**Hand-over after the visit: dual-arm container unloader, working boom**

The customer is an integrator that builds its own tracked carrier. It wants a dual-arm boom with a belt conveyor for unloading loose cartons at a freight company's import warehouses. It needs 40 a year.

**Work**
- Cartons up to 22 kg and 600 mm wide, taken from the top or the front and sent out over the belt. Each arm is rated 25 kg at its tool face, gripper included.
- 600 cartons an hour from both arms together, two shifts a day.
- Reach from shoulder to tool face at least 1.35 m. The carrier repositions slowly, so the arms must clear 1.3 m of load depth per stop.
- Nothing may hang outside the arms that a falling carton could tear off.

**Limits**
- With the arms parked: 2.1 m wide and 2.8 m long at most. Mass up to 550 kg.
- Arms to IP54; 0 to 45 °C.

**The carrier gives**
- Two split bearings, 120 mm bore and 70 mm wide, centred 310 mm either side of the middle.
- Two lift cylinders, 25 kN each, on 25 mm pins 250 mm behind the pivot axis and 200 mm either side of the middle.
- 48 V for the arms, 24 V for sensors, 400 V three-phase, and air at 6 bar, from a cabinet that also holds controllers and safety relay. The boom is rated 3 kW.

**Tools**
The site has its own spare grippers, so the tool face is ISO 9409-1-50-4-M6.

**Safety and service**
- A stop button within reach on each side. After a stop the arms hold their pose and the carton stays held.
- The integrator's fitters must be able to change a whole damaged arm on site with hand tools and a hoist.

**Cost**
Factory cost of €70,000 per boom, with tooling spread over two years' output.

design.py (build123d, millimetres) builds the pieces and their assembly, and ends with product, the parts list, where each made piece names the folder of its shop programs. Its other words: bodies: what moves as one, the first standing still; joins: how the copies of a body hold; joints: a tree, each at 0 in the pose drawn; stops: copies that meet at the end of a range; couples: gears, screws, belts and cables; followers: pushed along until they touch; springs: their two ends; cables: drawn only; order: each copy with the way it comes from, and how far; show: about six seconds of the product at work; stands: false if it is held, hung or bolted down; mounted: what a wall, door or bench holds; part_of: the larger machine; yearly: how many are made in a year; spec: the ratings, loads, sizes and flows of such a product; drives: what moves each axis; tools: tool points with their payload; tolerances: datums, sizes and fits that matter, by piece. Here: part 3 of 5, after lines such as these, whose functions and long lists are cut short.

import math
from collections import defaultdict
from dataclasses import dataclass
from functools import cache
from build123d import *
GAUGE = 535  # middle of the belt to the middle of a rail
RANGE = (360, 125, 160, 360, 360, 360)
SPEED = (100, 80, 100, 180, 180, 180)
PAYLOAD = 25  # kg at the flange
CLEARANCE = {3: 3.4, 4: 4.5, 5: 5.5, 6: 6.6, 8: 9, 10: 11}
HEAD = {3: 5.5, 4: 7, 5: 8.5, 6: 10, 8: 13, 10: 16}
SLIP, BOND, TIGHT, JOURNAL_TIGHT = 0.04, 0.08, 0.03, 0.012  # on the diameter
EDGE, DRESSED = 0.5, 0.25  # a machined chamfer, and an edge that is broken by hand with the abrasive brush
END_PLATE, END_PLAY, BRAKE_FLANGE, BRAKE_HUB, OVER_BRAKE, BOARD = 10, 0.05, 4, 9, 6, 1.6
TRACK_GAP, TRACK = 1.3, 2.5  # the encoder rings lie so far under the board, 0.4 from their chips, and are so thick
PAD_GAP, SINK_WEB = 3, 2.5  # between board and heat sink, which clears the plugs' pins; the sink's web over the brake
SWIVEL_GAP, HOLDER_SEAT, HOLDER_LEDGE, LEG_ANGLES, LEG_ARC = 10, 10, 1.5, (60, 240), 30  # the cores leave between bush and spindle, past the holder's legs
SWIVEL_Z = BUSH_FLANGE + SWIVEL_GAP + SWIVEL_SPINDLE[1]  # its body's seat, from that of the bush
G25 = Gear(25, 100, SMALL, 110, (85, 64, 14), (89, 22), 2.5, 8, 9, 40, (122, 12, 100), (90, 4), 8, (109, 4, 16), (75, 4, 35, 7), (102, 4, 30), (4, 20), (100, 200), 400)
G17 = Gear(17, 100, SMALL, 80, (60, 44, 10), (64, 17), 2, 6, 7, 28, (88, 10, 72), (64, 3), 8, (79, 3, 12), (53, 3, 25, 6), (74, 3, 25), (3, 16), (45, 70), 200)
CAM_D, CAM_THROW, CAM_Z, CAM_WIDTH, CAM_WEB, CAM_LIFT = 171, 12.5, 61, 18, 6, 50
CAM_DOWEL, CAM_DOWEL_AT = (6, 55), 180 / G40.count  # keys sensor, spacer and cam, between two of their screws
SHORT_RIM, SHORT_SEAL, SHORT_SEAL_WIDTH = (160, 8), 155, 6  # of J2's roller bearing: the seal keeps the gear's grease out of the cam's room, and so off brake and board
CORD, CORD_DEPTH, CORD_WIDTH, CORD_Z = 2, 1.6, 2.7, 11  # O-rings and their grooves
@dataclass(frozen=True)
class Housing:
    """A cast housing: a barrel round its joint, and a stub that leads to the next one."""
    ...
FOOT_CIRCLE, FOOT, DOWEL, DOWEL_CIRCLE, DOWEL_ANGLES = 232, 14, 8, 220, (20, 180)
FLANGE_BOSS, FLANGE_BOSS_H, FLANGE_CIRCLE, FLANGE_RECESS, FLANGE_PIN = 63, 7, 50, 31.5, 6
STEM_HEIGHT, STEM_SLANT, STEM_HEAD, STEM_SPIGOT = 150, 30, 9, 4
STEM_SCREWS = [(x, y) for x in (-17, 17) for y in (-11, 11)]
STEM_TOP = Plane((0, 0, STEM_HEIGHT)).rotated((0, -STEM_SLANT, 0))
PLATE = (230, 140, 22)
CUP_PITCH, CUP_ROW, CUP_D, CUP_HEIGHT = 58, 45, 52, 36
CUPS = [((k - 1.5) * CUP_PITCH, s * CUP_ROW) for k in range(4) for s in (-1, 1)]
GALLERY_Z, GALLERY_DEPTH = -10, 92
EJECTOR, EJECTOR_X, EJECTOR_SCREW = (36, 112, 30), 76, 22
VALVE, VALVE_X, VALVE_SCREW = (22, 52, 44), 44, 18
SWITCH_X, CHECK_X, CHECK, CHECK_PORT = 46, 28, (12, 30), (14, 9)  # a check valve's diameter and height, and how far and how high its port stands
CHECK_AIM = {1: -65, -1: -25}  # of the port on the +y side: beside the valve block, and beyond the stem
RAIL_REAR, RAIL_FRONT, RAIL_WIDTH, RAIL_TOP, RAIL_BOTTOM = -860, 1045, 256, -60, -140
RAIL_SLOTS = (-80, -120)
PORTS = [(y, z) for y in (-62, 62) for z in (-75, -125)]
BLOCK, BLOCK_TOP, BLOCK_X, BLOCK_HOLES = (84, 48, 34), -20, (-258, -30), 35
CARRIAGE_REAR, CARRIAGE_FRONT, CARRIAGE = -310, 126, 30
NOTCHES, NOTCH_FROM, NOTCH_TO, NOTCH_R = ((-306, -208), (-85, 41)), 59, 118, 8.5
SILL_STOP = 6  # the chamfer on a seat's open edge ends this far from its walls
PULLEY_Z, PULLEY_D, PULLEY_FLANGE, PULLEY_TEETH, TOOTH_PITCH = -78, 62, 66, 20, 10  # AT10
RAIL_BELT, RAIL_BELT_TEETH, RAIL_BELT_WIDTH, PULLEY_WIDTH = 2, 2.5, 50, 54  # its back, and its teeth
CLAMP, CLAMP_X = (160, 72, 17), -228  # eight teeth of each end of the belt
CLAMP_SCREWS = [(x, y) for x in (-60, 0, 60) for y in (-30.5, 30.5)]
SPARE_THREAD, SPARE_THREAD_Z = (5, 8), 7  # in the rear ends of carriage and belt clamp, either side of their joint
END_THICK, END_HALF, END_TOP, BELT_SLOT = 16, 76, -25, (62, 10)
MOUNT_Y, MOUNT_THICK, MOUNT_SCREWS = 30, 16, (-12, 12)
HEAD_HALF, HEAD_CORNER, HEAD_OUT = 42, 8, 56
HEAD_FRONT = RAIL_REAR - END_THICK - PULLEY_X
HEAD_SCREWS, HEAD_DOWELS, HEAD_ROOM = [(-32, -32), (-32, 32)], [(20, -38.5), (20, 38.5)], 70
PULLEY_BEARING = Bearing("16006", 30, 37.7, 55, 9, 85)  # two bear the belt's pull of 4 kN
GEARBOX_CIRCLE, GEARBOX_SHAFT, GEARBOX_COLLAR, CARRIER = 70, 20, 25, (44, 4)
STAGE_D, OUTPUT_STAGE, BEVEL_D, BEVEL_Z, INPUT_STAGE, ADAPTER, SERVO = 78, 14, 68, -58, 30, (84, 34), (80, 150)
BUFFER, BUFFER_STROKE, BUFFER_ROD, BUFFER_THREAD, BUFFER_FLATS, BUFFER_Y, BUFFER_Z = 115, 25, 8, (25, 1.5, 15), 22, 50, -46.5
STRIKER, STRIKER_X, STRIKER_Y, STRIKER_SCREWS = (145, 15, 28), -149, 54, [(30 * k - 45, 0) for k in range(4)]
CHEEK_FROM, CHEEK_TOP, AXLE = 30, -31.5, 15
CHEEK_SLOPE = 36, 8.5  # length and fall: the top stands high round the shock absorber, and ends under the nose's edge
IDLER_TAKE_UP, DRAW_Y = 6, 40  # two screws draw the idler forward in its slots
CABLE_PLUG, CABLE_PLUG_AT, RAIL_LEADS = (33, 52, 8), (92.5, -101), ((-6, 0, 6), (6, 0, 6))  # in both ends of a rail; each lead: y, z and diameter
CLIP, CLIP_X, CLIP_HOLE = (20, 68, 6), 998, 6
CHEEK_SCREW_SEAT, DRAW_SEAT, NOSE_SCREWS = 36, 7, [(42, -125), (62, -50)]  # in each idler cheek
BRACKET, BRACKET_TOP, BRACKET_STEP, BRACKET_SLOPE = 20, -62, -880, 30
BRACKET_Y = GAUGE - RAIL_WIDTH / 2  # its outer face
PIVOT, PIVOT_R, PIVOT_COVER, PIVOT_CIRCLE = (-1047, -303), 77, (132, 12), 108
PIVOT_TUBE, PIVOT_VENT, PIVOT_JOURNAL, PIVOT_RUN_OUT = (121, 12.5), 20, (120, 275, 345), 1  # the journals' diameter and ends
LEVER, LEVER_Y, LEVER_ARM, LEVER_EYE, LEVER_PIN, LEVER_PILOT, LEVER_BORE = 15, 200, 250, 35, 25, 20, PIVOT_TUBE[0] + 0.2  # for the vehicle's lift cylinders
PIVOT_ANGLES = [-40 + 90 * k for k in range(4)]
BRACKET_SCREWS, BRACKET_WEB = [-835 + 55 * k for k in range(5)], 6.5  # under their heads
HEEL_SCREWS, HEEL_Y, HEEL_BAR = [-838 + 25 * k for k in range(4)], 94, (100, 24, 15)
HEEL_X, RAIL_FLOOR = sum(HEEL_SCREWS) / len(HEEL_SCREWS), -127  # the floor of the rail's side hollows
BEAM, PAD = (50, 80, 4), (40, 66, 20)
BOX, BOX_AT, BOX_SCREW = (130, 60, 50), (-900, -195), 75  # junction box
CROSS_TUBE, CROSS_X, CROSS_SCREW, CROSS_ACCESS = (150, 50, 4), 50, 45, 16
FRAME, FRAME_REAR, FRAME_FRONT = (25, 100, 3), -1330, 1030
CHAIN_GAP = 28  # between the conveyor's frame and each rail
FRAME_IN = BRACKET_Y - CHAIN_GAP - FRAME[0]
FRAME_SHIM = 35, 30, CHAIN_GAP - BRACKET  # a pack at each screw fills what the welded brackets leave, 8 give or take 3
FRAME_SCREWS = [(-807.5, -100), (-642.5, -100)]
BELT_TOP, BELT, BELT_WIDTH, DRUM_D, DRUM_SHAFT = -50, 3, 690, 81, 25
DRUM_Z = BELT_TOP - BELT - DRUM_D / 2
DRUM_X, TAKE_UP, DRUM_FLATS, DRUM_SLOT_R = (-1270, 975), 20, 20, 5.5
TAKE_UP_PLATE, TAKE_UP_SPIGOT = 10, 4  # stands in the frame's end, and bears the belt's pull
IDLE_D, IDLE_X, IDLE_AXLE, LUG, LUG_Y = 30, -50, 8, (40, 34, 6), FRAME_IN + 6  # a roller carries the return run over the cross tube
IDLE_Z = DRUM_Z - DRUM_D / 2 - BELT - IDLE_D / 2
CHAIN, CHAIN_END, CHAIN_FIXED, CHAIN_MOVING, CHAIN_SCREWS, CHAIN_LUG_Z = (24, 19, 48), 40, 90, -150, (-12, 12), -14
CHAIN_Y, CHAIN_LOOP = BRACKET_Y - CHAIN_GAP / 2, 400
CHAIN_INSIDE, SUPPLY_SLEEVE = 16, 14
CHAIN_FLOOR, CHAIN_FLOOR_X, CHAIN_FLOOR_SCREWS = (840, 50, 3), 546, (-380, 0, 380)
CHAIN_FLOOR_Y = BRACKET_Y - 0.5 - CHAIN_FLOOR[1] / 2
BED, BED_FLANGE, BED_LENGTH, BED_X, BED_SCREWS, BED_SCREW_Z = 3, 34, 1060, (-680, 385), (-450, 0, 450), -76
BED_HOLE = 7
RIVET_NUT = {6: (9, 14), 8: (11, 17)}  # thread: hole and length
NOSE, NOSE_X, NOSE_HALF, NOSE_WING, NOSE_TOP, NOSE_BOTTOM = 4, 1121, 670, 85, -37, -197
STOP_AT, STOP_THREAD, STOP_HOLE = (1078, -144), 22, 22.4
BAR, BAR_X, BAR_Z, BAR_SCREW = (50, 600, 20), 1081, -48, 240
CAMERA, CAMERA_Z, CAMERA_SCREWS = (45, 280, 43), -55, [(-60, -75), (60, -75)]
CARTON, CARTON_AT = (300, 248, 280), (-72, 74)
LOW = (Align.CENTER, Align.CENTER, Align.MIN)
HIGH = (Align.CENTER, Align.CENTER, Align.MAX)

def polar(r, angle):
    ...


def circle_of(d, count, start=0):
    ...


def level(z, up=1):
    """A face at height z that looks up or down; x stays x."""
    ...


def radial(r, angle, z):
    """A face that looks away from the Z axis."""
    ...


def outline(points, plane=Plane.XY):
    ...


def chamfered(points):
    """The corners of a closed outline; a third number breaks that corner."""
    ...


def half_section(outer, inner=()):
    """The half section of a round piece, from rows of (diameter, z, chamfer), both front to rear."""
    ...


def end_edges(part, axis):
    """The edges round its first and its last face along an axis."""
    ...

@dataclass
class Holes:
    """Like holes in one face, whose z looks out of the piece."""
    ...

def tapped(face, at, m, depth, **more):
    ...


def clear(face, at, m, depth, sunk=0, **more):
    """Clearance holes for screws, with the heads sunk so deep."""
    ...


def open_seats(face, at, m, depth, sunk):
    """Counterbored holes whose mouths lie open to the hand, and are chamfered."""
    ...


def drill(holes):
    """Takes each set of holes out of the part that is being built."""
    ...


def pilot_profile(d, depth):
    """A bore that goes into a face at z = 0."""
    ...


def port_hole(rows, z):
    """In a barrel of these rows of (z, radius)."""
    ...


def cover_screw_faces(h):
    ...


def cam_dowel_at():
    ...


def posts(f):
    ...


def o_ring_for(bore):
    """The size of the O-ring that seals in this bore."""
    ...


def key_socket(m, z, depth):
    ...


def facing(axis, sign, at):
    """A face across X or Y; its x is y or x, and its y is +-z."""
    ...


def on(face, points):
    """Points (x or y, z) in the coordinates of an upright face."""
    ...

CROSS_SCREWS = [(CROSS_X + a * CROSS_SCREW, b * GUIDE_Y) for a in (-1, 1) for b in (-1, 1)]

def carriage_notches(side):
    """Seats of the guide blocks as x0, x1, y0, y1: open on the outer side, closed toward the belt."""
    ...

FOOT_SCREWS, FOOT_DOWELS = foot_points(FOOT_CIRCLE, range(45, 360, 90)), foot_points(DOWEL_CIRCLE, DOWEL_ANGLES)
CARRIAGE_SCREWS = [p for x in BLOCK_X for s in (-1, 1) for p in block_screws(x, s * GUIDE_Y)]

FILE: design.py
def carriage_holes(side):
    top, edge, rear = level(0), facing("y", -side, -side * RAIL_WIDTH / 2), facing("x", -1, CARRIAGE_REAR)
    return {
        "top": [open_seats(top, CARRIAGE_SCREWS, 6, CARRIAGE, 7), open_seats(top, [(CLAMP_X + x, y) for x, y in CLAMP_SCREWS], 6, CARRIAGE, 9), Holes(top, FOOT_DOWELS, DOWEL, 12, reamed=True)],
        "threads": [
            tapped(top, FOOT_SCREWS, 10, CARRIAGE, through=True),
            tapped(level(-CARRIAGE, -1), [(STRIKER_X + x, s * STRIKER_Y) for x, _ in STRIKER_SCREWS for s in (-1, 1)], 6, 16),
            tapped(edge, on(edge, [(CHAIN_MOVING + x, CHAIN_LUG_Z) for x in CHAIN_SCREWS]), 4, 10),
            tapped(rear, on(rear, [(0, SPARE_THREAD_Z - CARRIAGE)]), *SPARE_THREAD, countersink=SPARE_THREAD[0] + 2 * EDGE),
        ],
    }


def make_carriage(side):
    with BuildPart() as carriage:
        with BuildSketch(), Locations(((CARRIAGE_REAR + CARRIAGE_FRONT) / 2, 0)):
            RectangleRounded(CARRIAGE_FRONT - CARRIAGE_REAR, RAIL_WIDTH, 2)
        extrude(amount=-CARRIAGE)
        with BuildSketch(level(BLOCK_TOP)):
            for x0, x1, y0, y1 in carriage_notches(side):
                with Locations(((x0 + x1) / 2, (y0 + y1) / 2)):
                    RectangleRounded(x1 - x0, y1 - y0, NOTCH_R)
        extrude(amount=-CARRIAGE, mode=Mode.SUBTRACT)
        chamfer(end_edges(carriage, Axis.Z), EDGE)
        for x0, x1 in NOTCHES:
            with BuildSketch(Plane.YZ.offset(x0 + SILL_STOP)), Locations((side * RAIL_WIDTH / 2, BLOCK_TOP)):
                RegularPolygon(EDGE, 4)
            extrude(amount=x1 - x0 - 2 * SILL_STOP, mode=Mode.SUBTRACT)
        drill(each for face in carriage_holes(side).values() for each in face)
    return carriage.part


def striker_holes():
    return [clear(level(STRIKER[2]), STRIKER_SCREWS, 6, STRIKER[2], 7)]


def make_striker():
    """z = 0 lies under the carriage."""
    with BuildPart() as striker:
        Box(*STRIKER, align=LOW)
        drill(striker_holes())
    return striker.part


def make_chain_end(moving):
    """An end link of the energy chain: the fixed one is screwed through its floor, the moving one through a lug on the side toward +y."""
    width, height, r = CHAIN
    lug = CHAIN_LUG_Z - RAIL_BOTTOM - 2 * r
    with BuildPart() as link:
        Box(CHAIN_END, width, height, align=LOW)
        with Locations((0, 0, 2.5)):
            Box(CHAIN_END, CHAIN_INSIDE, height, align=LOW, mode=Mode.SUBTRACT)
        if moving:
            with Locations((0, CHAIN_GAP / 2 - 2, height - 5)):
                Box(CHAIN_END, 4, lug - height + 11, align=LOW)
            face = facing("y", -1, CHAIN_GAP / 2 - 4)
            drill([clear(face, on(face, [(x, lug) for x in CHAIN_SCREWS]), 4, 4)])
        else:
            drill([clear(level(2.5), [(x, 0) for x in CHAIN_SCREWS], 4, 2.5)])
    return link.part


BELT_BACK = PULLEY_Z + PULLEY_D / 2 + RAIL_BELT  # top of the rail belt's upper run
CLAMP_GROOVE = RAIL_BELT_WIDTH + 1, BELT_BACK + CARRIAGE + CLAMP[2] - 0.2  # it squeezes the belt's back


def belt_clamp_holes():
    return [clear(level(0), CLAMP_SCREWS, 6, CLAMP[2])]


def clamp_end_hole():
    rear = facing("x", -1, -CLAMP[0] / 2)
    return tapped(rear, on(rear, [(0, SPARE_THREAD_Z - CLAMP[2])]), *SPARE_THREAD)


def make_belt_clamp():
    """z = 0 is the face toward the toothed plate; the groove takes the belt."""
    with BuildPart() as clamp:
        Box(*CLAMP, align=HIGH)
        Box(CLAMP[0], *CLAMP_GROOVE, align=HIGH, mode=Mode.SUBTRACT)
        drill([*belt_clamp_holes(), clamp_end_hole()])
    return clamp.part


def clamp_plate_holes():
    return [tapped(level(0), CLAMP_SCREWS, 6, 7, through=True)]


def make_clamp_plate():
    with BuildPart() as plate:
        Box(*CLAMP[:2], 7, align=HIGH)
        drill(clamp_plate_holes())
    return plate.part


def rail_end_holes():
    """The plate lies flat: x across the rail, y up from the deck, z = 0 on the rail's end."""
    mounts = [(s * (MOUNT_Y + MOUNT_THICK / 2), PULLEY_Z + z) for s in (-1, 1) for z in MOUNT_SCREWS]
    inner = Plane((0, 0, 0), x_dir=(-1, 0, 0), z_dir=(0, 0, -1))
    return {
        "outer": [open_seats(level(END_THICK), PORTS, 8, END_THICK, 8.5)],
        "inner": [clear(inner, mounts, 8, END_THICK, 8.5), Holes(inner, [(s * BUFFER_Y, BUFFER_Z) for s in (-1, 1)], BUFFER_THREAD[0], END_THICK, True, BUFFER_THREAD[1])],
    }


BELT_RUNS = [PULLEY_Z + s * (PULLEY_D + RAIL_BELT - RAIL_BELT_TEETH) / 2 for s in (-1, 1)]  # between its back and the tips of its teeth


def make_rail_end():
    with BuildPart() as plate:
        with BuildSketch():
            with Locations((0, (END_TOP + RAIL_BOTTOM) / 2)):
                RectangleRounded(2 * END_HALF, END_TOP - RAIL_BOTTOM, 4)
            with Locations([(0, z) for z in BELT_RUNS]):
                SlotOverall(*BELT_SLOT, mode=Mode.SUBTRACT)
        extrude(amount=END_THICK)
        chamfer(end_edges(plate, Axis.Z), EDGE)
        drill(each for side in rail_end_holes().values() for each in side)
    return plate.part


def head_outline():
    """Of gearbox plate and pulley housing, about the pulley's axis."""
    return chamfered([(-HEAD_HALF, -HEAD_HALF, HEAD_CORNER), (HEAD_FRONT, -HEAD_HALF), (HEAD_FRONT, HEAD_HALF), (-HEAD_HALF, HEAD_HALF, HEAD_CORNER)])


GEARBOX_SCREWS = circle_of(GEARBOX_CIRCLE, 4, 45)


def gearbox_plate_holes():
    """z = 0 is the pulley's side."""
    edge = Plane((HEAD_FRONT, 0, -MOUNT_THICK / 2), x_dir=(0, 1, 0), z_dir=(1, 0, 0))
    return {
        "face": [clear(level(0), GEARBOX_SCREWS, 6, MOUNT_THICK, 6.5), Holes(level(0), HEAD_DOWELS, 4, 10, reamed=True)],
        "back": [clear(level(-MOUNT_THICK, -1), HEAD_SCREWS, 5, MOUNT_THICK, 5.5)],
        "edge": [tapped(edge, [(z, 0) for z in MOUNT_SCREWS], 8, 15)],
    }


def make_gearbox_plate():
    """One bore takes the pulley's inner bearing and the gearbox's pilot."""
    with BuildPart() as plate:
        extrude(outline(head_outline()), MOUNT_THICK, dir=(0, 0, -1))
        chamfer(end_edges(plate, Axis.Z), EDGE)
        revolve(half_section(pilot_profile(PULLEY_BEARING.outside, MOUNT_THICK)), Axis.Z, mode=Mode.SUBTRACT)
        drill(each for side in gearbox_plate_holes().values() for each in side)
    return plate.part


HEAD_LENGTH = MOUNT_Y + HEAD_OUT
HEAD_SEAT = 2 * MOUNT_Y + PULLEY_BEARING.width + 0.3  # floor of the outer bearing's seat, with the pulley's end play


def pulley_housing_holes():
    face = level(0, -1)
    return [tapped(face, HEAD_SCREWS, 5, 12), Holes(face, HEAD_DOWELS, 4, 11, reamed=True)]


def make_pulley_housing():
    """Holds the pulley's outer bearing; the belt's pull presses its open front against the rail's end plate."""
    seat, floor = PULLEY_BEARING.outside, 2 * MOUNT_Y
    with BuildPart() as housing:
        extrude(outline(head_outline()), HEAD_LENGTH, dir=(0, 0, 1))
        chamfer(end_edges(housing, Axis.Z), EDGE)
        with BuildSketch():
            SlotCenterPoint((HEAD_FRONT, 0), (0, 0), HEAD_ROOM)
        extrude(amount=floor, mode=Mode.SUBTRACT)
        revolve(half_section([(seat + 2 * EDGE, floor), (seat, floor + EDGE), (seat, HEAD_SEAT), (seat - 7, HEAD_SEAT), (seat - 7, HEAD_SEAT + 2)]), Axis.Z, mode=Mode.SUBTRACT)
        drill(pulley_housing_holes())
    return housing.part


def gearbox_holes():
    return [tapped(level(-MOUNT_THICK), GEARBOX_SCREWS, 6, 12, through=True)]


def make_gearbox_stage(length, output=False):
    """A planetary stage's housing; the output stage has the tapped holes, and the pilot, whose rim stops the pulley's inner bearing."""
    with BuildPart() as stage:
        if output:
            z, rim, pilot, bore = -MOUNT_THICK, -PULLEY_BEARING.width, PULLEY_BEARING.outside - SLIP, GEARBOX_COLLAR + 0.1
            room = [(CARRIER[0] + 1, z - length), (CARRIER[0] + 1, z - length + CARRIER[1] + 0.2)]
            revolve(half_section([(STAGE_D, z - length, 2), (STAGE_D, z), (pilot, z), (pilot, rim, EDGE)], [*room, (bore, room[1][1]), (bore, rim - 2), (pilot - 7, rim - 2), (pilot - 7, rim)]), Axis.Z)
            drill(gearbox_holes())
        else:
            revolve(half_section([(STAGE_D, 0, 3), (STAGE_D, length)]), Axis.Z)
    return stage.part


def make_bevel_housing():
    with BuildPart() as housing:
        with Locations((0, 0, -MOUNT_THICK - OUTPUT_STAGE)):
            Cylinder(BEVEL_D / 2, BEVEL_D, align=HIGH)
        fillet(housing.edges().group_by(Axis.Z)[0], 12)
        with Locations(Plane((0, 0, BEVEL_Z), z_dir=(-1, 0, 0))):
            Cylinder(26, STAGE_D / 2 + 0.5, align=LOW)
    return housing.part


def make_square_case(side, length):
    with BuildPart() as case:
        Box(side, side, length, align=LOW)
        chamfer(case.edges().filter_by(Axis.Z), 5)
    return case.part


def make_gearbox_shaft():
    """It only turns the pulley, which runs in bearings of its own."""
    d, collar, back = GEARBOX_SHAFT - 0.02, -PULLEY_BEARING.width - 2, 0.1 - MOUNT_THICK - OUTPUT_STAGE
    with BuildPart() as shaft:
        revolve(half_section([(CARRIER[0], back), (CARRIER[0], back + CARRIER[1]), (GEARBOX_COLLAR, back + CARRIER[1]), (GEARBOX_COLLAR, collar), (d, collar), (d, 45, 1)]), Axis.Z)
        with Locations((GEARBOX_SHAFT / 2, 0, 22)):
            Box(5, 6, 40)  # key, DIN 6885
    return shaft.part


def make_pulley(keyed):
    with BuildPart() as pulley:
        with BuildSketch():
            Circle(PULLEY_D / 2)
            with PolarLocations(PULLEY_D / 2, PULLEY_TEETH, 180 / PULLEY_TEETH):
                Rectangle(5, 5.5, mode=Mode.SUBTRACT)
        extrude(amount=PULLEY_WIDTH / 2, both=True)
        with Locations([(0, 0, s * (PULLEY_WIDTH - 1) / 2) for s in (-1, 1)]):
            Cylinder(PULLEY_FLANGE / 2, 1)
        if keyed:
            journal, shoulder, end = PULLEY_BEARING.bore + JOURNAL_TIGHT, PULLEY_BEARING.race - 2, MOUNT_Y + PULLEY_BEARING.width
            revolve(half_section([(journal, -end, EDGE), (journal, -MOUNT_Y), (shoulder, -MOUNT_Y), (shoulder, MOUNT_Y), (journal, MOUNT_Y), (journal, end, EDGE)]), Axis.Z)
        with BuildSketch():
            Circle(GEARBOX_SHAFT / 2 if keyed else 14.05)
            if keyed:
                with Locations((GEARBOX_SHAFT / 2, 0)):
                    Rectangle(5.6, 6.02)
        extrude(amount=PULLEY_WIDTH, both=True, mode=Mode.SUBTRACT)
    return pulley.part


def cross_holes(d, spread, m):
    """Tapped across both ends of a shaft."""
    return [tapped(radial(d / 2, 0, 0), [(s * spread, 0) for s in (-1, 1)], m, d, through=True)]


def make_idler_axle():
    end = CHEEK_FROM + 18
    with BuildPart() as axle:
        revolve(half_section([(AXLE - SLIP, -end, EDGE), (AXLE - SLIP, -CHEEK_FROM + 0.1), (28, -CHEEK_FROM + 0.1), (28, CHEEK_FROM - 0.1), (AXLE - SLIP, CHEEK_FROM - 0.1), (AXLE - SLIP, end, EDGE)]), Axis.Z)
        drill(cross_holes(AXLE, DRAW_Y, 6))
    return axle.part


def make_belt(x0, x1, d, thick, width, ribs=0):
    """A belt round two wheels of diameter d, whose axes lie along Y. The rail's belt has teeth, and its two ends meet in the clamp"""
    with BuildPart() as belt:
        with BuildSketch(Plane.XZ), Locations(((x0 + x1) / 2, 0)):
            SlotCenterToCenter(x1 - x0, d + 2 * thick)
            SlotCenterToCenter(x1 - x0, d, mode=Mode.SUBTRACT)
        extrude(amount=width / 2, both=True)
        for k in range(ribs):
            with BuildSketch(Plane.XZ.offset((k - (ribs - 1) / 2) * width / (ribs + 1))), Locations(((x0 + x1) / 2, 0)):
                SlotCenterToCenter(x1 - x0, d + 4 * thick)
                SlotCenterToCenter(x1 - x0, d + 2 * thick - 1.6, mode=Mode.SUBTRACT)
            extrude(amount=3, both=True, mode=Mode.SUBTRACT)
    return belt.part


CHEEK = NOSE_X - RAIL_FRONT, CHEEK_TOP - RAIL_BOTTOM, END_HALF - CHEEK_FROM
CHEEK_MIDDLE = (CHEEK_TOP + RAIL_BOTTOM) / 2


def idler_cheek_holes(hand):
    """The cheek lies flat, about its middle: x along the rail, y up, z = 0 the face toward the pulley. The left one's front is toward +x, the right one's toward -x."""
    ends = [Plane((s * CHEEK[0] / 2, 0, 0), x_dir=(0, 0, -1), z_dir=(s, 0, 0)) for s in (-hand, hand)]
    spots = lambda end, points: [(y - CHEEK_FROM, (z - CHEEK_MIDDLE) * end.y_dir.Y) for y, z in points]
    screws = [clear(ends[1], spots(ends[1], PORTS[2:]), 8, CHEEK[0], CHEEK_SCREW_SEAT), clear(ends[1], spots(ends[1], [(DRAW_Y, PULLEY_Z)]), 6, CHEEK[0], DRAW_SEAT)]
    d, pitch, length = BUFFER_THREAD
    return [*screws, tapped(ends[1], spots(ends[1], NOSE_SCREWS), 6, 14), Holes(ends[0], spots(ends[0], [(BUFFER_Y, BUFFER_Z)]), d, length + 2, pitch=pitch)]


AXLE_SLOT, AXLE_SLOT_DEPTH, CHEEK_CORNER = (AXLE + IDLER_TAKE_UP, AXLE + SLIP), 20, 1


def cheek_outline(hand):
    """Counter-clockwise."""
    x, y, (length, fall) = CHEEK[0] / 2, CHEEK[1] / 2, CHEEK_SLOPE
    return [(hand * u, v) for u, v in ((-x, -y), (x, -y), (x, y - fall), (x - length, y), (-x, y))][::hand]


def make_idler_cheek(hand):
    with BuildPart() as cheek:
        with BuildSketch() as blank:
            Polygon(*cheek_outline(hand), align=None)
            fillet(blank.vertices(), CHEEK_CORNER)
        extrude(amount=-CHEEK[2])
        chamfer(end_edges(cheek, Axis.Z), EDGE)
        with BuildSketch(), Locations((0, PULLEY_Z - CHEEK_MIDDLE)):
            SlotOverall(*AXLE_SLOT)
        extrude(amount=-AXLE_SLOT_DEPTH, mode=Mode.SUBTRACT)
        drill(idler_cheek_holes(hand))
    return cheek.part


def make_shock_absorber():
    """Its body is threaded all along, and is set to length with thread locker."""
    (d, _, length), body = BUFFER_THREAD, BUFFER - BUFFER_STROKE
    with BuildPart() as absorber:
        revolve(half_section([(d, -length, EDGE), (d, body, 1), (BUFFER_ROD, body), (BUFFER_ROD, BUFFER, EDGE)]), Axis.Z)
        with Locations([(s * (BUFFER_FLATS / 2 + 2), 0, body - 15) for s in (-1, 1)]):
            Box(4, d, 10, mode=Mode.SUBTRACT)  # spanner flats
    return absorber.part


def cable_plug_outline():
    """Taller than the rail's hollow, whose outer corners it follows."""
    y, z = CABLE_PLUG[0] / 2 + 0.3, CABLE_PLUG[1] / 2 + 0.6
    return chamfered([(-y, -z, 3), (y, -z, 3), (y, z, 3), (-y, z, 3)])


def make_cable_plug():
    with BuildPart() as plug:
        extrude(outline(cable_plug_outline()), CABLE_PLUG[2], dir=(0, 0, 1))
        drill([Holes(level(CABLE_PLUG[2]), [(y, z)], d, CABLE_PLUG[2], True) for y, z, d in RAIL_LEADS])
    return plug.part


CLIP_SCREWS = [(0, s * (RAIL_SLOTS[0] - RAIL_SLOTS[1]) / 2) for s in (-1, 1)]


def make_slot_clamp():
    with BuildPart() as clamp:
        with BuildSketch():
            RectangleRounded(*CLIP[:2], 3)
        extrude(amount=CLIP[2])
        drill([Holes(level(CLIP[2]), CLIP_SCREWS, CLIP_HOLE, CLIP[2], True)])
    return clamp.part


def slot_bar_holes():
    middle = sum(BRACKET_SCREWS) / len(BRACKET_SCREWS)
    return [tapped(level(3), [(x - middle, 0) for x in BRACKET_SCREWS], 8, 10, through=True)]


def make_slot_bar():
    """A long slot nut; z = 0 bears under the slot's lips."""
    half = [(3.9, 3), (3.9, 0), (9.5, 0), (9.5, -3), (5, -7)]
    with BuildPart() as bar:
        extrude(outline(half + [(-y, z) for y, z in half[::-1]], Plane.YZ), 125, both=True)
        drill(slot_bar_holes())
    return bar.part


def heel_bar_holes():
    return [tapped(level(HEEL_BAR[2]), [(x - HEEL_X, 0) for x in HEEL_SCREWS], 10, HEEL_BAR[2], through=True)]


def make_heel_bar():
    """The nut of the upright bolts."""
    with BuildPart() as bar:
        Box(*HEEL_BAR, align=LOW)
        drill(heel_bar_holes())
    return bar.part


# ---------------------------------------------------------------- boom


def slope_at(z):
    """x of the bracket's slanted edge."""
    dx, dz = polar(PIVOT_R, BRACKET_SLOPE - 90)
    return PIVOT[0] + dx + (z - PIVOT[1] - dz) / math.tan(math.radians(BRACKET_SLOPE))

def bracket_outline():
    """From the rear end of the arc round the pivot to its front end, as (x, z)."""
    rear, (dx, dz) = PIVOT[0] - PIVOT_R, polar(PIVOT_R, BRACKET_SLOPE - 90)
    tip = BRACKET_TOP - 15
    return [(rear, PIVOT[1]), (rear, RAIL_BOTTOM), (BRACKET_STEP, RAIL_BOTTOM), (BRACKET_STEP, BRACKET_TOP), (slope_at(tip), BRACKET_TOP), (slope_at(tip), tip), (PIVOT[0] + dx, PIVOT[1] + dz)]


PIVOT_SCREWS = [polar(PIVOT_CIRCLE / 2, a) for a in PIVOT_ANGLES]


def bracket_holes(side):
    """The plate lies flat, with x and z of the boom as x and y; its inner face is the top on the far side, the underside on the near one."""
    face = level(BRACKET) if side > 0 else level(0, -1)
    spots = lambda points: [(x, z * side) for x, z in points]
    return [
        clear(face, spots([(x, z) for x in BRACKET_SCREWS for z in RAIL_SLOTS]), 8, BRACKET, BRACKET - BRACKET_WEB),
        tapped(face, spots([(PIVOT[0] + x, PIVOT[1] + z) for x, z in PIVOT_SCREWS]), 8, BRACKET, through=True),
        tapped(face, spots(FRAME_SCREWS), 8, BRACKET, through=True),
        tapped(face, spots([(BOX_AT[0] + s * BOX_SCREW, BOX_AT[1]) for s in (-1, 1)]), 6, BRACKET, through=True),
    ]


def make_boom_bracket(side):
    with BuildPart() as bracket:
        with BuildSketch():
            with BuildLine():
                edge = Polyline(bracket_outline())
                RadiusArc(edge @ 1, edge @ 0, PIVOT_R)
            make_face()
        extrude(amount=BRACKET, dir=(0, 0, 1))
        chamfer(end_edges(bracket, Axis.Z), EDGE)
        with Locations(PIVOT):
            Cylinder(PIVOT_VENT / 2, BRACKET, align=LOW, mode=Mode.SUBTRACT)
        drill(bracket_holes(side))
    return bracket.part


def box_tube(plane, width, height, wall):
    with BuildSketch(plane) as section:
        RectangleRounded(width, height, 2 * wall)
        RectangleRounded(width - 2 * wall, height - 2 * wall, wall, mode=Mode.SUBTRACT)
    return section.sketch


BEAM_REAR, BEAM_FRONT = PIVOT[0] - PIVOT_R, round(slope_at(RAIL_BOTTOM - BEAM[1] / 2))


def make_boom_beam():
    with BuildPart() as beam:
        extrude(box_tube(Plane.YZ.offset(BEAM_REAR), *BEAM), RAIL_REAR - BEAM_REAR)
        chamfer(beam.faces().sort_by(Axis.X)[0].edges(), DRESSED)
    return beam.part


def rail_seat_holes(side):
    return [clear(level(BEAM[1] / 2), [(x, side * (RAIL_WIDTH / 2 - HEEL_Y - BEAM[0] / 2)) for x in HEEL_SCREWS], 10, BEAM[1])]


def make_rail_seat(side):
    """The beam goes on as a solid bar under the rail; its front end is cut to the bracket's slope."""
    with BuildPart() as seat:
        with BuildSketch(Plane.YZ.offset(RAIL_REAR)):
            Rectangle(*BEAM[:2])
        extrude(amount=BEAM_FRONT - RAIL_REAR + 100)
        split(bisect_by=Plane((BEAM_FRONT, 0, 0), z_dir=(-math.sin(math.radians(BRACKET_SLOPE)), 0, math.cos(math.radians(BRACKET_SLOPE)))))
        chamfer(end_edges(seat, Axis.X), DRESSED)
        drill(rail_seat_holes(side))
    return seat.part


def make_rail_pad():
    with BuildPart() as pad:
        Box(*PAD, align=LOW)
    return pad.part


def pivot_journal():
    """Rows of (diameter, y); it runs out on a slope at each end."""
    journal, near, far = PIVOT_JOURNAL
    return [(PIVOT_TUBE[0], near - PIVOT_RUN_OUT), (journal, near), (journal, far), (PIVOT_TUBE[0], far + PIVOT_RUN_OUT)]


def make_pivot_tube():
    """Its two ground journals lie in the vehicle's split bearings."""
    (d, wall), half = PIVOT_TUBE, BRACKET_Y - BRACKET
    end = [*pivot_journal(), (d, half)]
    with BuildPart() as tube:
        revolve(Rot(90, 0, 0) * half_section([(size, -y) for size, y in end[::-1]] + end, [(d - 2 * wall, -half), (d - 2 * wall, half)]), Axis.Y)
        chamfer(end_edges(tube, Axis.Y), DRESSED)
    return tube.part


def lever_corners():
    """Of its outline, with their radii: round the tube at the origin, and round the eye toward -x."""
    slope = math.asin((PIVOT_R - LEVER_EYE) / LEVER_ARM)
    half = lambda x: (PIVOT_R + x * math.sin(slope)) / math.cos(slope)
    tip = -LEVER_ARM - LEVER_EYE
    return [(tip, -half(tip), LEVER_EYE - 2), (PIVOT_R, -half(PIVOT_R), PIVOT_R - 2), (PIVOT_R, half(PIVOT_R), PIVOT_R - 2), (tip, half(tip), LEVER_EYE - 2)]


def lever_holes():
    """The eye: a pilot hole from below, reamed from above, both mouths chamfered."""
    eye, mouth = [(-LEVER_ARM, 0)], LEVER_PIN + 2 * EDGE
    return [Holes(level(0, -1), eye, LEVER_PILOT, LEVER, True, countersink=mouth), Holes(level(LEVER), eye, LEVER_PIN, LEVER, True, reamed=True, countersink=mouth)]


def make_lift_lever():
    with BuildPart() as lever:
        with BuildSketch() as blank:
            add(outline([corner[:2] for corner in lever_corners()]))
            for x, y, radius in lever_corners():
                fillet(blank.vertices().sort_by_distance((x, y, 0))[0], radius)
        extrude(amount=LEVER)
        chamfer(end_edges(lever, Axis.Z), EDGE)
        Hole(LEVER_BORE / 2)  # its edges lie under the welds
        drill(lever_holes())
    return lever.part


def pivot_cover_profile():
    return [(PIVOT_COVER[0], 0, EDGE), (PIVOT_COVER[0], PIVOT_COVER[1], 1.5)], ()


def pivot_cover_holes():
    return [open_seats(level(PIVOT_COVER[1]), circle_of(PIVOT_CIRCLE, 4), 8, PIVOT_COVER[1], 8)]


def make_pivot_cover():
    with BuildPart() as cover:
        revolve(half_section(*pivot_cover_profile()), Axis.Z)
        drill(pivot_cover_holes())
    return cover.part


CROSS_HALF, FRAME_MIDDLE = GAUGE + RAIL_WIDTH / 2, FRAME_IN + FRAME[0] / 2
CROSS_SPOTS = [(x - CROSS_X, s * GAUGE + y) for s in (-1, 1) for x, y in CROSS_SCREWS], [(0, s * FRAME_MIDDLE) for s in (-1, 1)]


def cross_tube_holes():
    """The screws bear on the upper wall; the holes in the lower one let them in."""
    _, height, wall = CROSS_TUBE
    spots = CROSS_SPOTS[0] + CROSS_SPOTS[1]
    chains = [(CHAIN_FIXED - CROSS_X + x, s * CHAIN_Y) for x in CHAIN_SCREWS for s in (-1, 1)]
    return [clear(level(height / 2), spots, 8, wall), Holes(level(-height / 2, -1), spots, CROSS_ACCESS, wall, True, countersink=CROSS_ACCESS + 2 * EDGE), tapped(level(height / 2), chains, 4, wall, through=True)]


def make_cross_tube():
    with BuildPart() as tube:
        extrude(box_tube(Plane.XZ, *CROSS_TUBE), CROSS_HALF, both=True)
        chamfer(end_edges(tube, Axis.Y), DRESSED)
        drill(cross_tube_holes())
    return tube.part


def lug_corners():
    """x from the roller's axis, y up from it; the conveyor's frame closes the slot."""
    (length, height, _), front, top, r = LUG, CROSS_X - CROSS_TUBE[0] / 2 - IDLE_X, RAIL_BOTTOM - IDLE_Z - 1, IDLE_AXLE / 2 + 0.15
    return [(front - length, top - height), (front, top - height), (front, top), (r, top), (r, -IDLE_AXLE / 2), (-r, -IDLE_AXLE / 2), (-r, top), (front - length, top)]


def make_roller_lug():
    with BuildPart() as lug:
        extrude(outline(lug_corners()), LUG[2], dir=(0, 0, 1))
    return lug.part


def make_idle_roller():
    with BuildPart() as roller:
        half = FRAME_IN - 2
        revolve(half_section([(IDLE_D, -half, 1), (IDLE_D, half, 1)], [(12.1, -half), (12.1, half)]), Axis.Z)
    return roller.part


def make_idle_axle():
    shoulder, end = LUG_Y - 0.3, LUG_Y + LUG[2] + 3
    with BuildPart() as axle:
        revolve(half_section([(IDLE_AXLE, -end, EDGE), (IDLE_AXLE, -shoulder), (12, -shoulder), (12, shoulder), (IDLE_AXLE, shoulder), (IDLE_AXLE, end, EDGE)]), Axis.Z)
    return axle.part


# ---------------------------------------------------------------- conveyor and nose

FRAME_Z = RAIL_BOTTOM + FRAME[1] / 2
BED_SPOTS = [(x + dx, BED_SCREW_Z) for x in BED_X for dx in BED_SCREWS]


def conveyor_frame_holes(side):
    """y from the tube's middle, z from the deck."""
    width, _, wall = FRAME
    inner, outer, bottom = facing("y", -side, -side * width / 2), facing("y", side, side * width / 2), level(RAIL_BOTTOM, -1)
    return {
        "inner": [Holes(inner, on(inner, BED_SPOTS), RIVET_NUT[6][0], wall, True), Holes(inner, on(inner, FRAME_SCREWS), 16, wall, True)],
        "others": [clear(outer, on(outer, FRAME_SCREWS), 8, wall), *(Holes(bottom, [(x, 0) for x in spots], RIVET_NUT[m][0], wall, True) for m, spots in SOLE_NUTS.items())],
    }


SOLE_NUTS = {8: (CROSS_X, DRUM_X[0]), 6: [CHAIN_FLOOR_X + x for x in CHAIN_FLOOR_SCREWS]}


def drum_slots():
    """x0, x1, width and corner radius. The drum motor slides in from the rear on its flats; the front drum slides in from the front, and is drawn forward."""
    return [(FRAME_REAR - 20, DRUM_X[0] + DRUM_SHAFT / 2 - 0.1, DRUM_FLATS + 0.1, DRUM_SLOT_R), (DRUM_X[1] - TAKE_UP - DRUM_SHAFT / 2, FRAME_FRONT + 20, DRUM_SHAFT, DRUM_SHAFT / 2 - 0.5)]


def make_conveyor_frame(side):
    with BuildPart() as frame:
        extrude(box_tube(Plane((FRAME_REAR, 0, FRAME_Z), x_dir=(0, 1, 0), z_dir=(1, 0, 0)), *FRAME), FRAME_FRONT - FRAME_REAR)
        chamfer(end_edges(frame, Axis.X), DRESSED)
        with BuildSketch(Plane.XZ):
            for x0, x1, width, radius in drum_slots():
                with Locations(((x0 + x1) / 2, DRUM_Z)):
                    RectangleRounded(x1 - x0, width, radius)
        extrude(amount=FRAME[0], both=True, mode=Mode.SUBTRACT)
        drill(each for face in conveyor_frame_holes(side).values() for each in face)
    return frame.part


def make_frame_shim():
    """It hangs on its screw by the slot, which opens toward -x."""
    with BuildPart() as pack:
        with BuildSketch():
            RectangleRounded(*FRAME_SHIM[:2], 3)
            SlotCenterPoint((-FRAME_SHIM[0] / 2, 0), (0, 0), CLEARANCE[8], mode=Mode.SUBTRACT)
        extrude(amount=FRAME_SHIM[2])
    return pack.part


def take_up_spigot():
    """Length, width and corner radius."""
    width, height, wall = FRAME
    return height - 2 * wall - 1, width - 2 * wall - 0.6, wall + 1


def take_up_holes():
    return [clear(level(TAKE_UP_SPIGOT), [(DRUM_Z - FRAME_Z, 0)], 8, TAKE_UP_SPIGOT + TAKE_UP_PLATE)]


def make_take_up_plate():
    """z = 0 bears on the frame's end."""
    with BuildPart() as plate:
        with BuildSketch():
            RectangleRounded(FRAME[1], FRAME[0], 2 * FRAME[2])
        extrude(amount=-TAKE_UP_PLATE)
        with BuildSketch():
            RectangleRounded(*take_up_spigot())
        extrude(amount=TAKE_UP_SPIGOT)
        drill(take_up_holes())
    return plate.part


def chain_floor_holes():
    return [clear(level(0), [(x, FRAME_MIDDLE - CHAIN_FLOOR_Y) for x in CHAIN_FLOOR_SCREWS], 6, CHAIN_FLOOR[2])]


def make_chain_floor():
    """Screwed under the conveyor's frame, it closes the gap toward the rail."""
    with BuildPart() as floor:
        Box(*CHAIN_FLOOR, align=HIGH)
        drill(chain_floor_holes())
    return floor.part


def rivet_nut_holes(m):
    return [tapped(level(-5), [(0, 0)], m, RIVET_NUT[m][1] - 5, through=True)]


def make_rivet_nut(m):
    """From the face that it is set in; its flush head and the bulge behind the wall aren't drawn"""
    d, length = RIVET_NUT[m]
    with BuildPart() as nut:
        revolve(half_section([(d, -length, EDGE), (d, 0)], [(m, -length), (m, -5), (m + 1, -5), (m + 1, 0)]), Axis.Z)
    return nut.part


def channel(half, leg, thick):
    """A bent U, open toward -y, about the middle of its back's outer face; the inner radius is one thickness."""
    with BuildSketch() as section:
        add(outline([(-half, -leg), (half, -leg), (half, 0), (-half, 0)]))
        fillet(section.vertices().group_by(Axis.Y)[-1], 2 * thick)
        with Locations((0, -thick - leg)):
            RectangleRounded(2 * (half - thick), 2 * leg, thick, mode=Mode.SUBTRACT)
    return section.sketch


def make_slider_bed():
    """z = 0 carries the belt."""
    sides = [facing("y", s, s * FRAME_IN) for s in (-1, 1)]
    with BuildPart() as bed:
        extrude(Plane.YZ * channel(FRAME_IN, BED_FLANGE, BED), BED_LENGTH / 2, both=True)
        drill([Holes(face, on(face, [(x, BED_SCREW_Z - BELT_TOP + BELT) for x in BED_SCREWS]), BED_HOLE, BED, True) for face in sides])
    return bed.part


def make_drum():
    with BuildPart() as drum:
        half = FRAME_IN - 3
        revolve(half_section([(DRUM_D, -half, 1), (DRUM_D, half, 1)], [(DRUM_SHAFT + 10.1, -half), (DRUM_SHAFT + 10.1, half)]), Axis.Z)
    return drum.part


def make_drum_shaft(motor):
    """The motor's has flats; the return drum's is tapped across for the screws that draw it."""
    d, end, shoulder = DRUM_SHAFT - 0.2, FRAME_IN + FRAME[0] - 0.5, FRAME_IN - 0.3
    with BuildPart() as shaft:
        revolve(half_section([(d, -end, 1), (d, -shoulder), (DRUM_SHAFT + 10, -shoulder), (DRUM_SHAFT + 10, shoulder), (d, shoulder), (d, end, 1)]), Axis.Z)
        if motor:
            with Locations([(a * (DRUM_FLATS / 2 + 2.5), 0, b * (shoulder + 15)) for a in (-1, 1) for b in (-1, 1)]):
                Box(5, DRUM_SHAFT, 30, mode=Mode.SUBTRACT)
        else:
            drill(cross_holes(DRUM_SHAFT, FRAME_MIDDLE, 8))
    return shaft.part


CHEEK_SPOTS, DRUM_SPOTS = [(s * GAUGE + k * y, z) for s in (-1, 1) for k in (-1, 1) for y, z in NOSE_SCREWS], [(s * FRAME_MIDDLE, DRUM_Z) for s in (-1, 1)]
BAR_SPOTS, IDLER_SPOTS = [(s * BAR_SCREW, BAR_Z) for s in (-1, 1)], [(s * GAUGE + k * DRAW_Y, PULLEY_Z) for s in (-1, 1) for k in (-1, 1)]
NOSE_SPOTS = {8: DRUM_SPOTS, 6: CHEEK_SPOTS + BAR_SPOTS + IDLER_SPOTS, 5: CAMERA_SCREWS}  # at the drum and the idlers they only let a key through
NOSE_GROMMET = (100, -105), 16


def make_nose():
    front = facing("x", 1, NOSE_X + NOSE)
    wings = [facing("y", s, s * (NOSE_HALF + NOSE)) for s in (-1, 1)]
    with BuildPart() as nose:
        extrude(Plane((NOSE_X + NOSE, 0, NOSE_BOTTOM), x_dir=(0, -1, 0)) * channel(NOSE_HALF + NOSE, NOSE_WING, NOSE), NOSE_TOP - NOSE_BOTTOM, dir=(0, 0, 1))
        chamfer(end_edges(nose, Axis.Z) + nose.edges().filter_by(Axis.Z).group_by(Axis.X)[0], DRESSED)
        drill([Holes(front, on(front, spots), m + 1, NOSE, True, countersink=m + 1 + 2 * DRESSED) for m, spots in NOSE_SPOTS.items()])
        drill([Holes(front, on(front, NOSE_GROMMET[:1]), NOSE_GROMMET[1], NOSE, True)])
        drill([Holes(wing, on(wing, [STOP_AT]), STOP_HOLE, NOSE, True) for wing in wings])
    return nose.part


def make_grommet():
    d = NOSE_GROMMET[1]
    with BuildPart() as grommet:
        revolve(half_section([(d, -NOSE), (d, 0), (d + 5, 0), (d + 5, 2, 1)], [(8, -NOSE), (8, 2)]), Axis.Z)
    return grommet.part


def nose_bar_section():
    """(z, x) about the middle of its front face; the ramp lifts a carton that slips off the belt."""
    width, _, height = BAR
    return [(-height / 2, 0), (height / 2, 0), (height / 2, 8 - width), (height / 2 - 8, -width), (-height / 2, -width)]


def nose_bar_holes():
    return [tapped(facing("x", 1, 0), [(s * BAR_SCREW, 0) for s in (-1, 1)], 6, 20)]


def make_nose_bar():
    with BuildPart() as bar:
        extrude(outline(nose_bar_section(), Plane.ZX), BAR[1] / 2, both=True)
        drill(nose_bar_holes())
    return bar.part


def camera_holes():
    face = facing("x", -1, 0)
    return [tapped(face, on(face, [(y, z - CAMERA_Z) for y, z in CAMERA_SCREWS]), 5, 10, through=True)]


def make_camera():
    """A stereo head with its lamps, on a foot; x = 0 is its back."""
    depth, length, height = CAMERA
    with BuildPart() as camera:
        Box(depth, length, height, align=(Align.MIN, Align.CENTER, Align.MIN))
        fillet(camera.edges().filter_by(Axis.Y).group_by(Axis.Z)[-1], 16)
        for s in (-1, 1):  # the screws on which it is tilted
            face = facing("y", s, s * length / 2)
            place = face.location * Pos(*on(face, [(depth / 2, height / 2 - 6)])[0])
            add(place * Solid.make_cylinder(HEAD[6] / 2, 4))
            add(place * key_socket(6, 4, 3), mode=Mode.SUBTRACT)
        Box(12, 220, 35, align=(Align.MIN, Align.CENTER, Align.MAX))
        drill([Holes(facing("x", 1, depth), [(y, height / 2 - 4) for y in (-110, -45, 0, 45, 110)], 22, 2), *camera_holes()])
    return camera.part


def make_stop_button():
    with BuildPart() as button:
        revolve(half_section([(STOP_THREAD, -34), (STOP_THREAD, 0), (30, 0), (30, 3), (20, 3), (20, 6), (29, 6), (29, 14, 3)]), Axis.Z)
    return button.part


def make_button_nut():
    with BuildPart() as nut:
        with BuildSketch():
            RegularPolygon(13.5, 6, major_radius=False)
            Circle(STOP_THREAD / 2, mode=Mode.SUBTRACT)
        extrude(amount=5)
    return nut.part


def make_junction_box():
    with BuildPart() as box:
        Box(*BOX, align=LOW)
        fillet(box.edges().filter_by(Axis.Z), 5)
        Box(2 * BOX_SCREW + 16, 24, 4, align=LOW)
        drill([clear(level(4), [(s * BOX_SCREW, 0) for s in (-1, 1)], 6, 4)])
    return box.part


def make_carton():
    with BuildPart() as carton:
        Box(*CARTON, align=LOW)
        fillet(carton.edges(), 3)
        Box(*(size - 8 for size in CARTON[:2]), CARTON[2] - 4, align=LOW, mode=Mode.SUBTRACT)
        Box(*(size - 8 for size in CARTON[:2]), 4, align=LOW)
    return carton.part


# ---------------------------------------------------------------- where each copy stands, what it moves with, and when it goes in

X, Y, Z = Vector(1, 0, 0), Vector(0, 1, 0), Vector(0, 0, 1)
PLACES, BODIES = defaultdict(list), defaultdict(list, frame=[])
JOINS, JOINTS, COUPLES, DRIVES, STOPS, FOLLOWERS, SPRINGS, TOOLS, CABLES = ([] for _ in range(9))


def frame_at(origin, x, z):
    return Plane(origin, x_dir=x, z_dir=z).location


def axis_of(place):
    return Plane(place).z_dir


def point(place, *at):
    return (place * Pos(*at)).position


def put(piece, place, body="frame"):
    """Sets a copy down and gives its name."""
    PLACES[piece].append(place)
    BODIES[body].append(name := f"{piece}-{len(PLACES[piece])}")
    return name


def step(copies, way=None, travel=60):
    copies = [copies] if isinstance(copies, str) else copies
    return {"put": copies} if way is None else {"put": copies, "from": list(way), "travel": travel}


def group(name, steps):
    return {"group": name, "steps": steps}


def screwed(m, length, seat, spots, body="frame"):
    """The step that drives cap screws whose heads bear on a seat."""
    return step([put(f"Screw M{m}x{length}", seat * Pos(x, y), body) for x, y in spots], axis_of(seat), length + 20)


def hinge(name, on, moves, at, axis, **more):
    JOINTS.append({"name": name, "type": "hinge", "on": on, "moves": moves, "at": list(at), "axis": list(axis), **more})


def cable(d, finish, *runs):
    """Each run is a body, a frame, and points in that frame."""
    points = [(body, point(place, *p)) for body, place, each in runs for p in each]
    ways = [(b[1] - a[1]).normalized() for a, b in zip(points, points[1:])]
    ways = [ways[0], *((a + b).normalized() for a, b in zip(ways, ways[1:])), ways[-1]]
    CABLES.append({"d": d, "finish": finish, "through": [[body, list(p), list(way)] for (body, p), way in zip(points, ways)]})


@dataclass
class Joint:
    """A joint of one arm: the frames of its housing and of its output, and the bodies that they belong to."""

    name: str
    housing: Housing
    place: Location
    body: str
    output: Location
    driven: str
    sensor: str

    @property
    def inside(self):
        return self.place * Pos(0, 0, self.housing.lift)


def put_bush(j, place, body, swivel):
    """Gives a cable bush, or the holder that takes its place; the steps that are done aside; and what is then put in."""
    if not swivel:
        bush = put(f"Cable bush {j.housing.gear.frame.name}", place, body)
        return bush, [], bush
    j.swivel, holder = place * Pos(0, 0, SWIVEL_Z), put("Swivel holder", place, body)
    unit = [put("Air swivel body", j.swivel, body), put("Air swivel spindle", j.swivel, j.body if body == j.driven else j.driven)]
    JOINS.append([unit[0], holder, "glue"])  # two-part epoxy
    return holder, [group(f"{j.name} swivel", [step(holder), step(unit, axis_of(place), 30)])], f"@{j.name} swivel"


def put_bearing(b, place, inner, outer):
    return [put(f"Bearing {b.name} inner ring", place, inner), put(f"Bearing {b.name} outer ring", place, outer)]


def build_motor(j):
    g, f, body, rotor = j.housing.gear, j.housing.gear.frame, j.body, f"{j.name} rotor"
    at, up = lambda z: j.inside * Pos(0, 0, z), axis_of(j.place)
    case, stator = put(f"Motor housing {g.size}", at(0), body), put(f"Stator {g.size}", at(g.z_stator), body)
    shaft, magnets = put(f"Rotor shaft {g.size}", at(0), rotor), put(f"Rotor {g.size}", at(g.z_flange + 12), rotor)
    seal = put(f"Tube seal {f.name}", j.inside * level(g.shaft[0] + f.tube_seal, -1).location, rotor)
    front, rear = (put_bearing(f.bearing, at(z), rotor, body) for z in (g.z_flange - 1, g.z_plate - 1))
    j.steady = put_bearing(f.tube_bearing, at(g.shaft[1] - f.tube_bearing.width), j.driven, rotor)  # pressed in first, while the bare shaft stands on the anvil
    shim, plate = put(f"Rotor shim {f.name}", at(g.z_plate - 1 + f.bearing.width), body), put(f"End plate {f.name}", at(g.z_plate), body)
    brake, disc = put(f"Brake {f.name}", at(g.z_brake), body), put(f"Brake disc {f.name}", at(g.z_brake), rotor)
    j.sink, packing = put(f"Heat sink {f.name}", at(g.z_brake + BRAKE_FLANGE), body), put(f"Motor ring shim {f.name}", at(g.z_brake + BRAKE_HUB), rotor)
    standoffs = [put(f"Standoff M{f.post_m}", at(g.z_board - f.post) * Pos(x, y), body) for x, y in posts(f)]
    ring, wave = put(f"Motor encoder ring {f.name}", at(g.z_brake), rotor), put(f"Wave generator {g.size}", at(0), rotor)
    JOINS.extend([[stator, case, "glue"], [magnets, shaft, "glue"], [ring, shaft, "glue"], *([part, shaft, "press"] for part in (j.steady[1], front[0], rear[0], disc, wave, seal))])
    behind = [step(each, up) for each in (j.sink, standoffs, packing, ring)]
    steps = [
        group(f"{j.name} shaft", [step(shaft), step(j.steady, up, 20), step(magnets, up, 100), step(front, -up), step(rear, up), step(seal, -up, 20)]),
        group(f"{j.name} motor", [step(case), step(stator, up), step(f"@{j.name} shaft", up, 130), step(shim, up), step(plate, up), step([brake, disc], up), *behind, step(wave, -up)]),
    ]
    return steps, stator, magnets, wave


def build_joint(j, index, on, moves, axis, angle):
    """The steps that are done aside, and those that stack the joint on the link that it drives."""
    h, g, f = j.housing, j.housing.gear, j.housing.gear.frame
    up, output = axis_of(j.place), j.output * Pos(0, 0, h.lift)
    aside, stator, magnets, wave = build_motor(j)
    sensor, gauge = put(j.sensor, j.output, j.driven), put(f"Strain gauge bridge {g.size}", j.output, j.driven)
    j.turn, potting = angle * round(up.dot(axis)), put(f"Potting {g.size}", j.output, j.driven)
    seat = j.place * Rot(0, 0, j.turn + 2 * LEG_ANGLES[0]) if g is G25 else j.output  # upside down, a holder's legs still stand between the cores
    bush, fitted, unit = put_bush(j, seat * level(g.z_bush, -1).location, j.driven, g is G25)
    aside += fitted
    tube, spline = put(f"Cable tube {g.size}", output * Pos(0, 0, g.z_tube), j.driven), put(f"Circular spline {g.size}", output, j.driven)
    bearing = "Crossed roller bearing " + ("shoulder" if h.lift else str(g.size))
    rollers = [put(f"{bearing} inner ring", output, j.driven), put(f"{bearing} outer ring", j.inside, j.body)]
    flexspline, dowel = put(f"Flexspline {g.size}", j.inside, j.body), "Dowel {}x{}".format(*g.dowel)
    pins = put(dowel, j.output * Pos(g.rim[0] / 2, 0, -g.dowel[1] / 2), j.driven), put(dowel, j.inside * Pos(g.fixing[0] / 2, 0, g.z_flange - g.brim - g.dowel[1] / 4), j.body)
    seal = put("Lip seal shoulder bearing" if h.lift else f"Lip seal {g.size}", j.inside * Pos(0, 0, g.z_rollers - SHORT_RIM[1] if h.lift else g.z_seal), j.body)
    shim, ring = put(f"Output ring shim {f.name}", output * Pos(0, 0, g.shaft[1]), j.driven), put(f"Output encoder ring {f.name}", output * Pos(0, 0, g.z_track - TRACK), j.driven)
    aside.append(group(f"{j.name} sensor", [step(sensor), step(gauge, -up), step(potting) | {"in_place": "poured"}, step(unit, -up, 20), step(pins[0], -up, 20)]))
    aside.append(group(f"{j.name} bearing", [step(rollers), step(pins[1], up, 20), step(seal, -up, 20)]))
    steps = [step(f"@{j.name} sensor", up), screwed(*g.rim[1:], j.output * Pos(0, 0, g.ring[1] - g.rim[1] - 0.5), circle_of(g.rim[0], g.count, 180 / g.count), j.driven)]
    carrier = sensor
    if h.lift:  # the mouth's seal waits on a split shim of 1 mm, against which the housing is pushed over it until both are flush
        j.mouth_seal = put("Lip seal shoulder", j.place * Pos(0, 0, h.front), j.body)
        carrier, j.cam = put("Cam spacer", j.output, j.driven), put("Balancer cam", j.output * Pos(0, 0, CAM_Z) * Rot(0, 0, 180), j.driven)
        key = put("Dowel {}x{}".format(*CAM_DOWEL), j.output * Pos(*cam_dowel_at(), (g.z_spline + CAM_Z - CAM_DOWEL[1]) / 2), j.driven)
        JOINS.append([key, carrier, "press"])
        aside.append(group(f"{j.name} spacer", [step(carrier), step(key, up)]))
        steps += [step(f"@{j.name} spacer", up), step(j.mouth_seal, up, 80), step(j.cam, up)]
    steps += [step(tube, up), step(spline, up, 200), step(f"@{j.name} bearing", up, 200)]
    steps += [screwed(g.hub[1], g.hub[2] + h.lift, output * Pos(0, 0, g.z_rollers + g.rollers[1] - 1 - g.hub[3]), circle_of(g.hub[0], g.count), j.driven)]
    steps += [step(flexspline, up, 200), step(f"@{j.name} motor", up, 200), step(shim, up), step(ring, up)]
    JOINS.extend([part, sensor, "glue"] for part in (gauge, potting, bush))  # the potting is poured and cures on primed metal
    JOINS.extend([[pins[0], sensor, "press"], [pins[1], rollers[1], "press"], [seal, rollers[1], "press"]])
    JOINS.extend([[tube, carrier, "glue"], [j.steady[0], tube, "glue"], [ring, tube, "glue"]])  # the tube cures while its bearing centres it; the rings with a compound that wicks in, and lets go when warm

    hinge(j.name, on, moves, j.place.position, axis, range=[-RANGE[index] - angle, RANGE[index] - angle])
    hinge(f"{j.name} rotor", j.body, f"{j.name} rotor", j.place.position, axis)
    COUPLES.append({"follows": f"{j.name} rotor", "drive": j.name, "ratio": (g.ratio + 1) * (1 if j.driven == moves else -1), "between": [wave, spline if j.driven == moves else flexspline], "unit": True})
    DRIVES.append({"joint": j.name, "by": [stator, magnets], "rated": g.torque[0], "peak": g.torque[1], "speed": SPEED[index], "brake": True})
    return aside, steps


def close_port(place, body):
    return step(put("Port screw", place, body), axis_of(place), 20)


def close_joint(j, casting, cover=None):
    """The steps that slide the housing over a joint, screw it from behind, and fit board and cover."""
    h, g, f, up = j.housing, j.housing.gear, j.housing.gear.frame, axis_of(j.place)
    board = put(f"Drive board {f.name}", j.inside * Pos(0, 0, g.z_board), j.body)
    bush, fitted, unit = put_bush(j, j.inside * Pos(0, 0, g.z_board + BOARD), j.body, g is G17)  # the flange has no room for J6's swivel
    pads = [put(f"Thermal pad {f.name}", j.inside * Pos(0, 0, g.z_board - PAD_GAP) * Rot(0, 0, angle - f.pads[1][0]), j.body) for angle in f.pads[1]]
    JOINS.extend([[bush, board, "glue"], *([pad, j.sink, "glue"] for pad in pads)])  # the pads stick by their tacky side
    if h.lift:
        JOINS.append([j.mouth_seal, casting, "press"])
    steps = [
        step(casting, up, 260),
        screwed(*g.fixing[1:], j.inside * Pos(0, 0, g.z_ledge + g.ledge), circle_of(g.fixing[0], g.count, 180 / g.count), j.body) | {"travel": 180},
        step(pads, up, 90),
        step(board, up, 90),
        *fitted,
        step(unit, up, 90),
        screwed(f.post_m, 8, j.inside * Pos(0, 0, g.z_board + BOARD), posts(f), j.body) | {"travel": 90},
    ]
    if cover:
        ring = put(f"O-ring {o_ring_for(h.rear_bore)}", j.place * Pos(0, 0, h.rear - CORD_Z), j.body)
        lid = put(cover, j.place, j.body)
        steps += [group(f"{j.name} cover", [step(lid), step(ring, -up, 20)]), step(f"@{j.name} cover", up, 80)]
        steps += [step(put("Cover screw", j.place * face.location, j.body), axis_of(j.place * face.location), 20) for face in cover_screw_faces(h)]
    if h.port:
        steps.append(close_port(j.place * port_hole(h.barrel, h.port).face.location, j.body))
    return steps


def check_place(a, b):
    return Pos(a * CHECK_X, b * CUP_ROW) * Rot(0, 0, b * CHECK_AIM[a])

def build_gripper(flange, place, body):
    """The stem goes on the flange, and the plate with all that it carries under the stem."""
    up, out, thick = axis_of(place), axis_of(flange), PLATE[2]
    top = place * STEM_TOP.location
    pin, stem, plate = put("Diamond pin 6x12", top * Pos(-FLANGE_CIRCLE / 2, 0, -6), body), put("Gripper stem", place, body), put("Gripper plate", place, body)
    JOINS.append([pin, stem, "press"])
    TOOLS.append({"on": plate, "at": list(point(place, 0, 0, -thick - CUP_HEIGHT)), "payload_kg": PAYLOAD - 3})  # at the cups' lips; the gripper takes 3 kg of the rating
    corners = [(a, b) for a in (-1, 1) for b in (-1, 1)]
    steps = [step(plate)]
    for s in (-1, 1):
        ends = [place * frame_at((s * PLATE[0] / 2, y, GALLERY_Z), Y, s * X) for y in (-CUP_ROW, CUP_ROW)]
        steps.append(step([put("Port plug", end, body) for end in ends], axis_of(ends[0]), 20))
    steps += [
        *(step([put(piece, place * Pos(x, y, -thick), body) for piece in ("Cup fitting", "Suction cup")], -up, 20) for x, y in CUPS),
        step([put("Check valve", place * check_place(a, b), body) for a, b in corners], up),
        step([put("Vacuum switch", place * Pos(a * SWITCH_X, b * CUP_ROW), body) for a, b in corners], up),
        step([*(put("Ejector", place * Pos(s * EJECTOR_X, 0), body) for s in (-1, 1)), put("Valve block", place * Pos(VALVE_X, 0), body)], up),
        screwed(4, 30, place * Pos(0, 0, 23), [(a * EJECTOR_X, b * EJECTOR_SCREW) for a, b in corners] + [(VALVE_X, s * VALVE_SCREW) for s in (-1, 1)], body),
    ]
    return [
        group(f"{body} stem", [step(stem), step(pin, -out, 20)]),
        step(f"@{body} stem", out),
        screwed(6, 16, top * level(-STEM_HEAD, -1).location, circle_of(FLANGE_CIRCLE, 4, 45), body),
        group(f"{body} plate", steps),
        step(f"@{body} plate", -up),
        screwed(6, 25, place * level(7 - thick, -1).location, STEM_SCREWS, body),
    ]
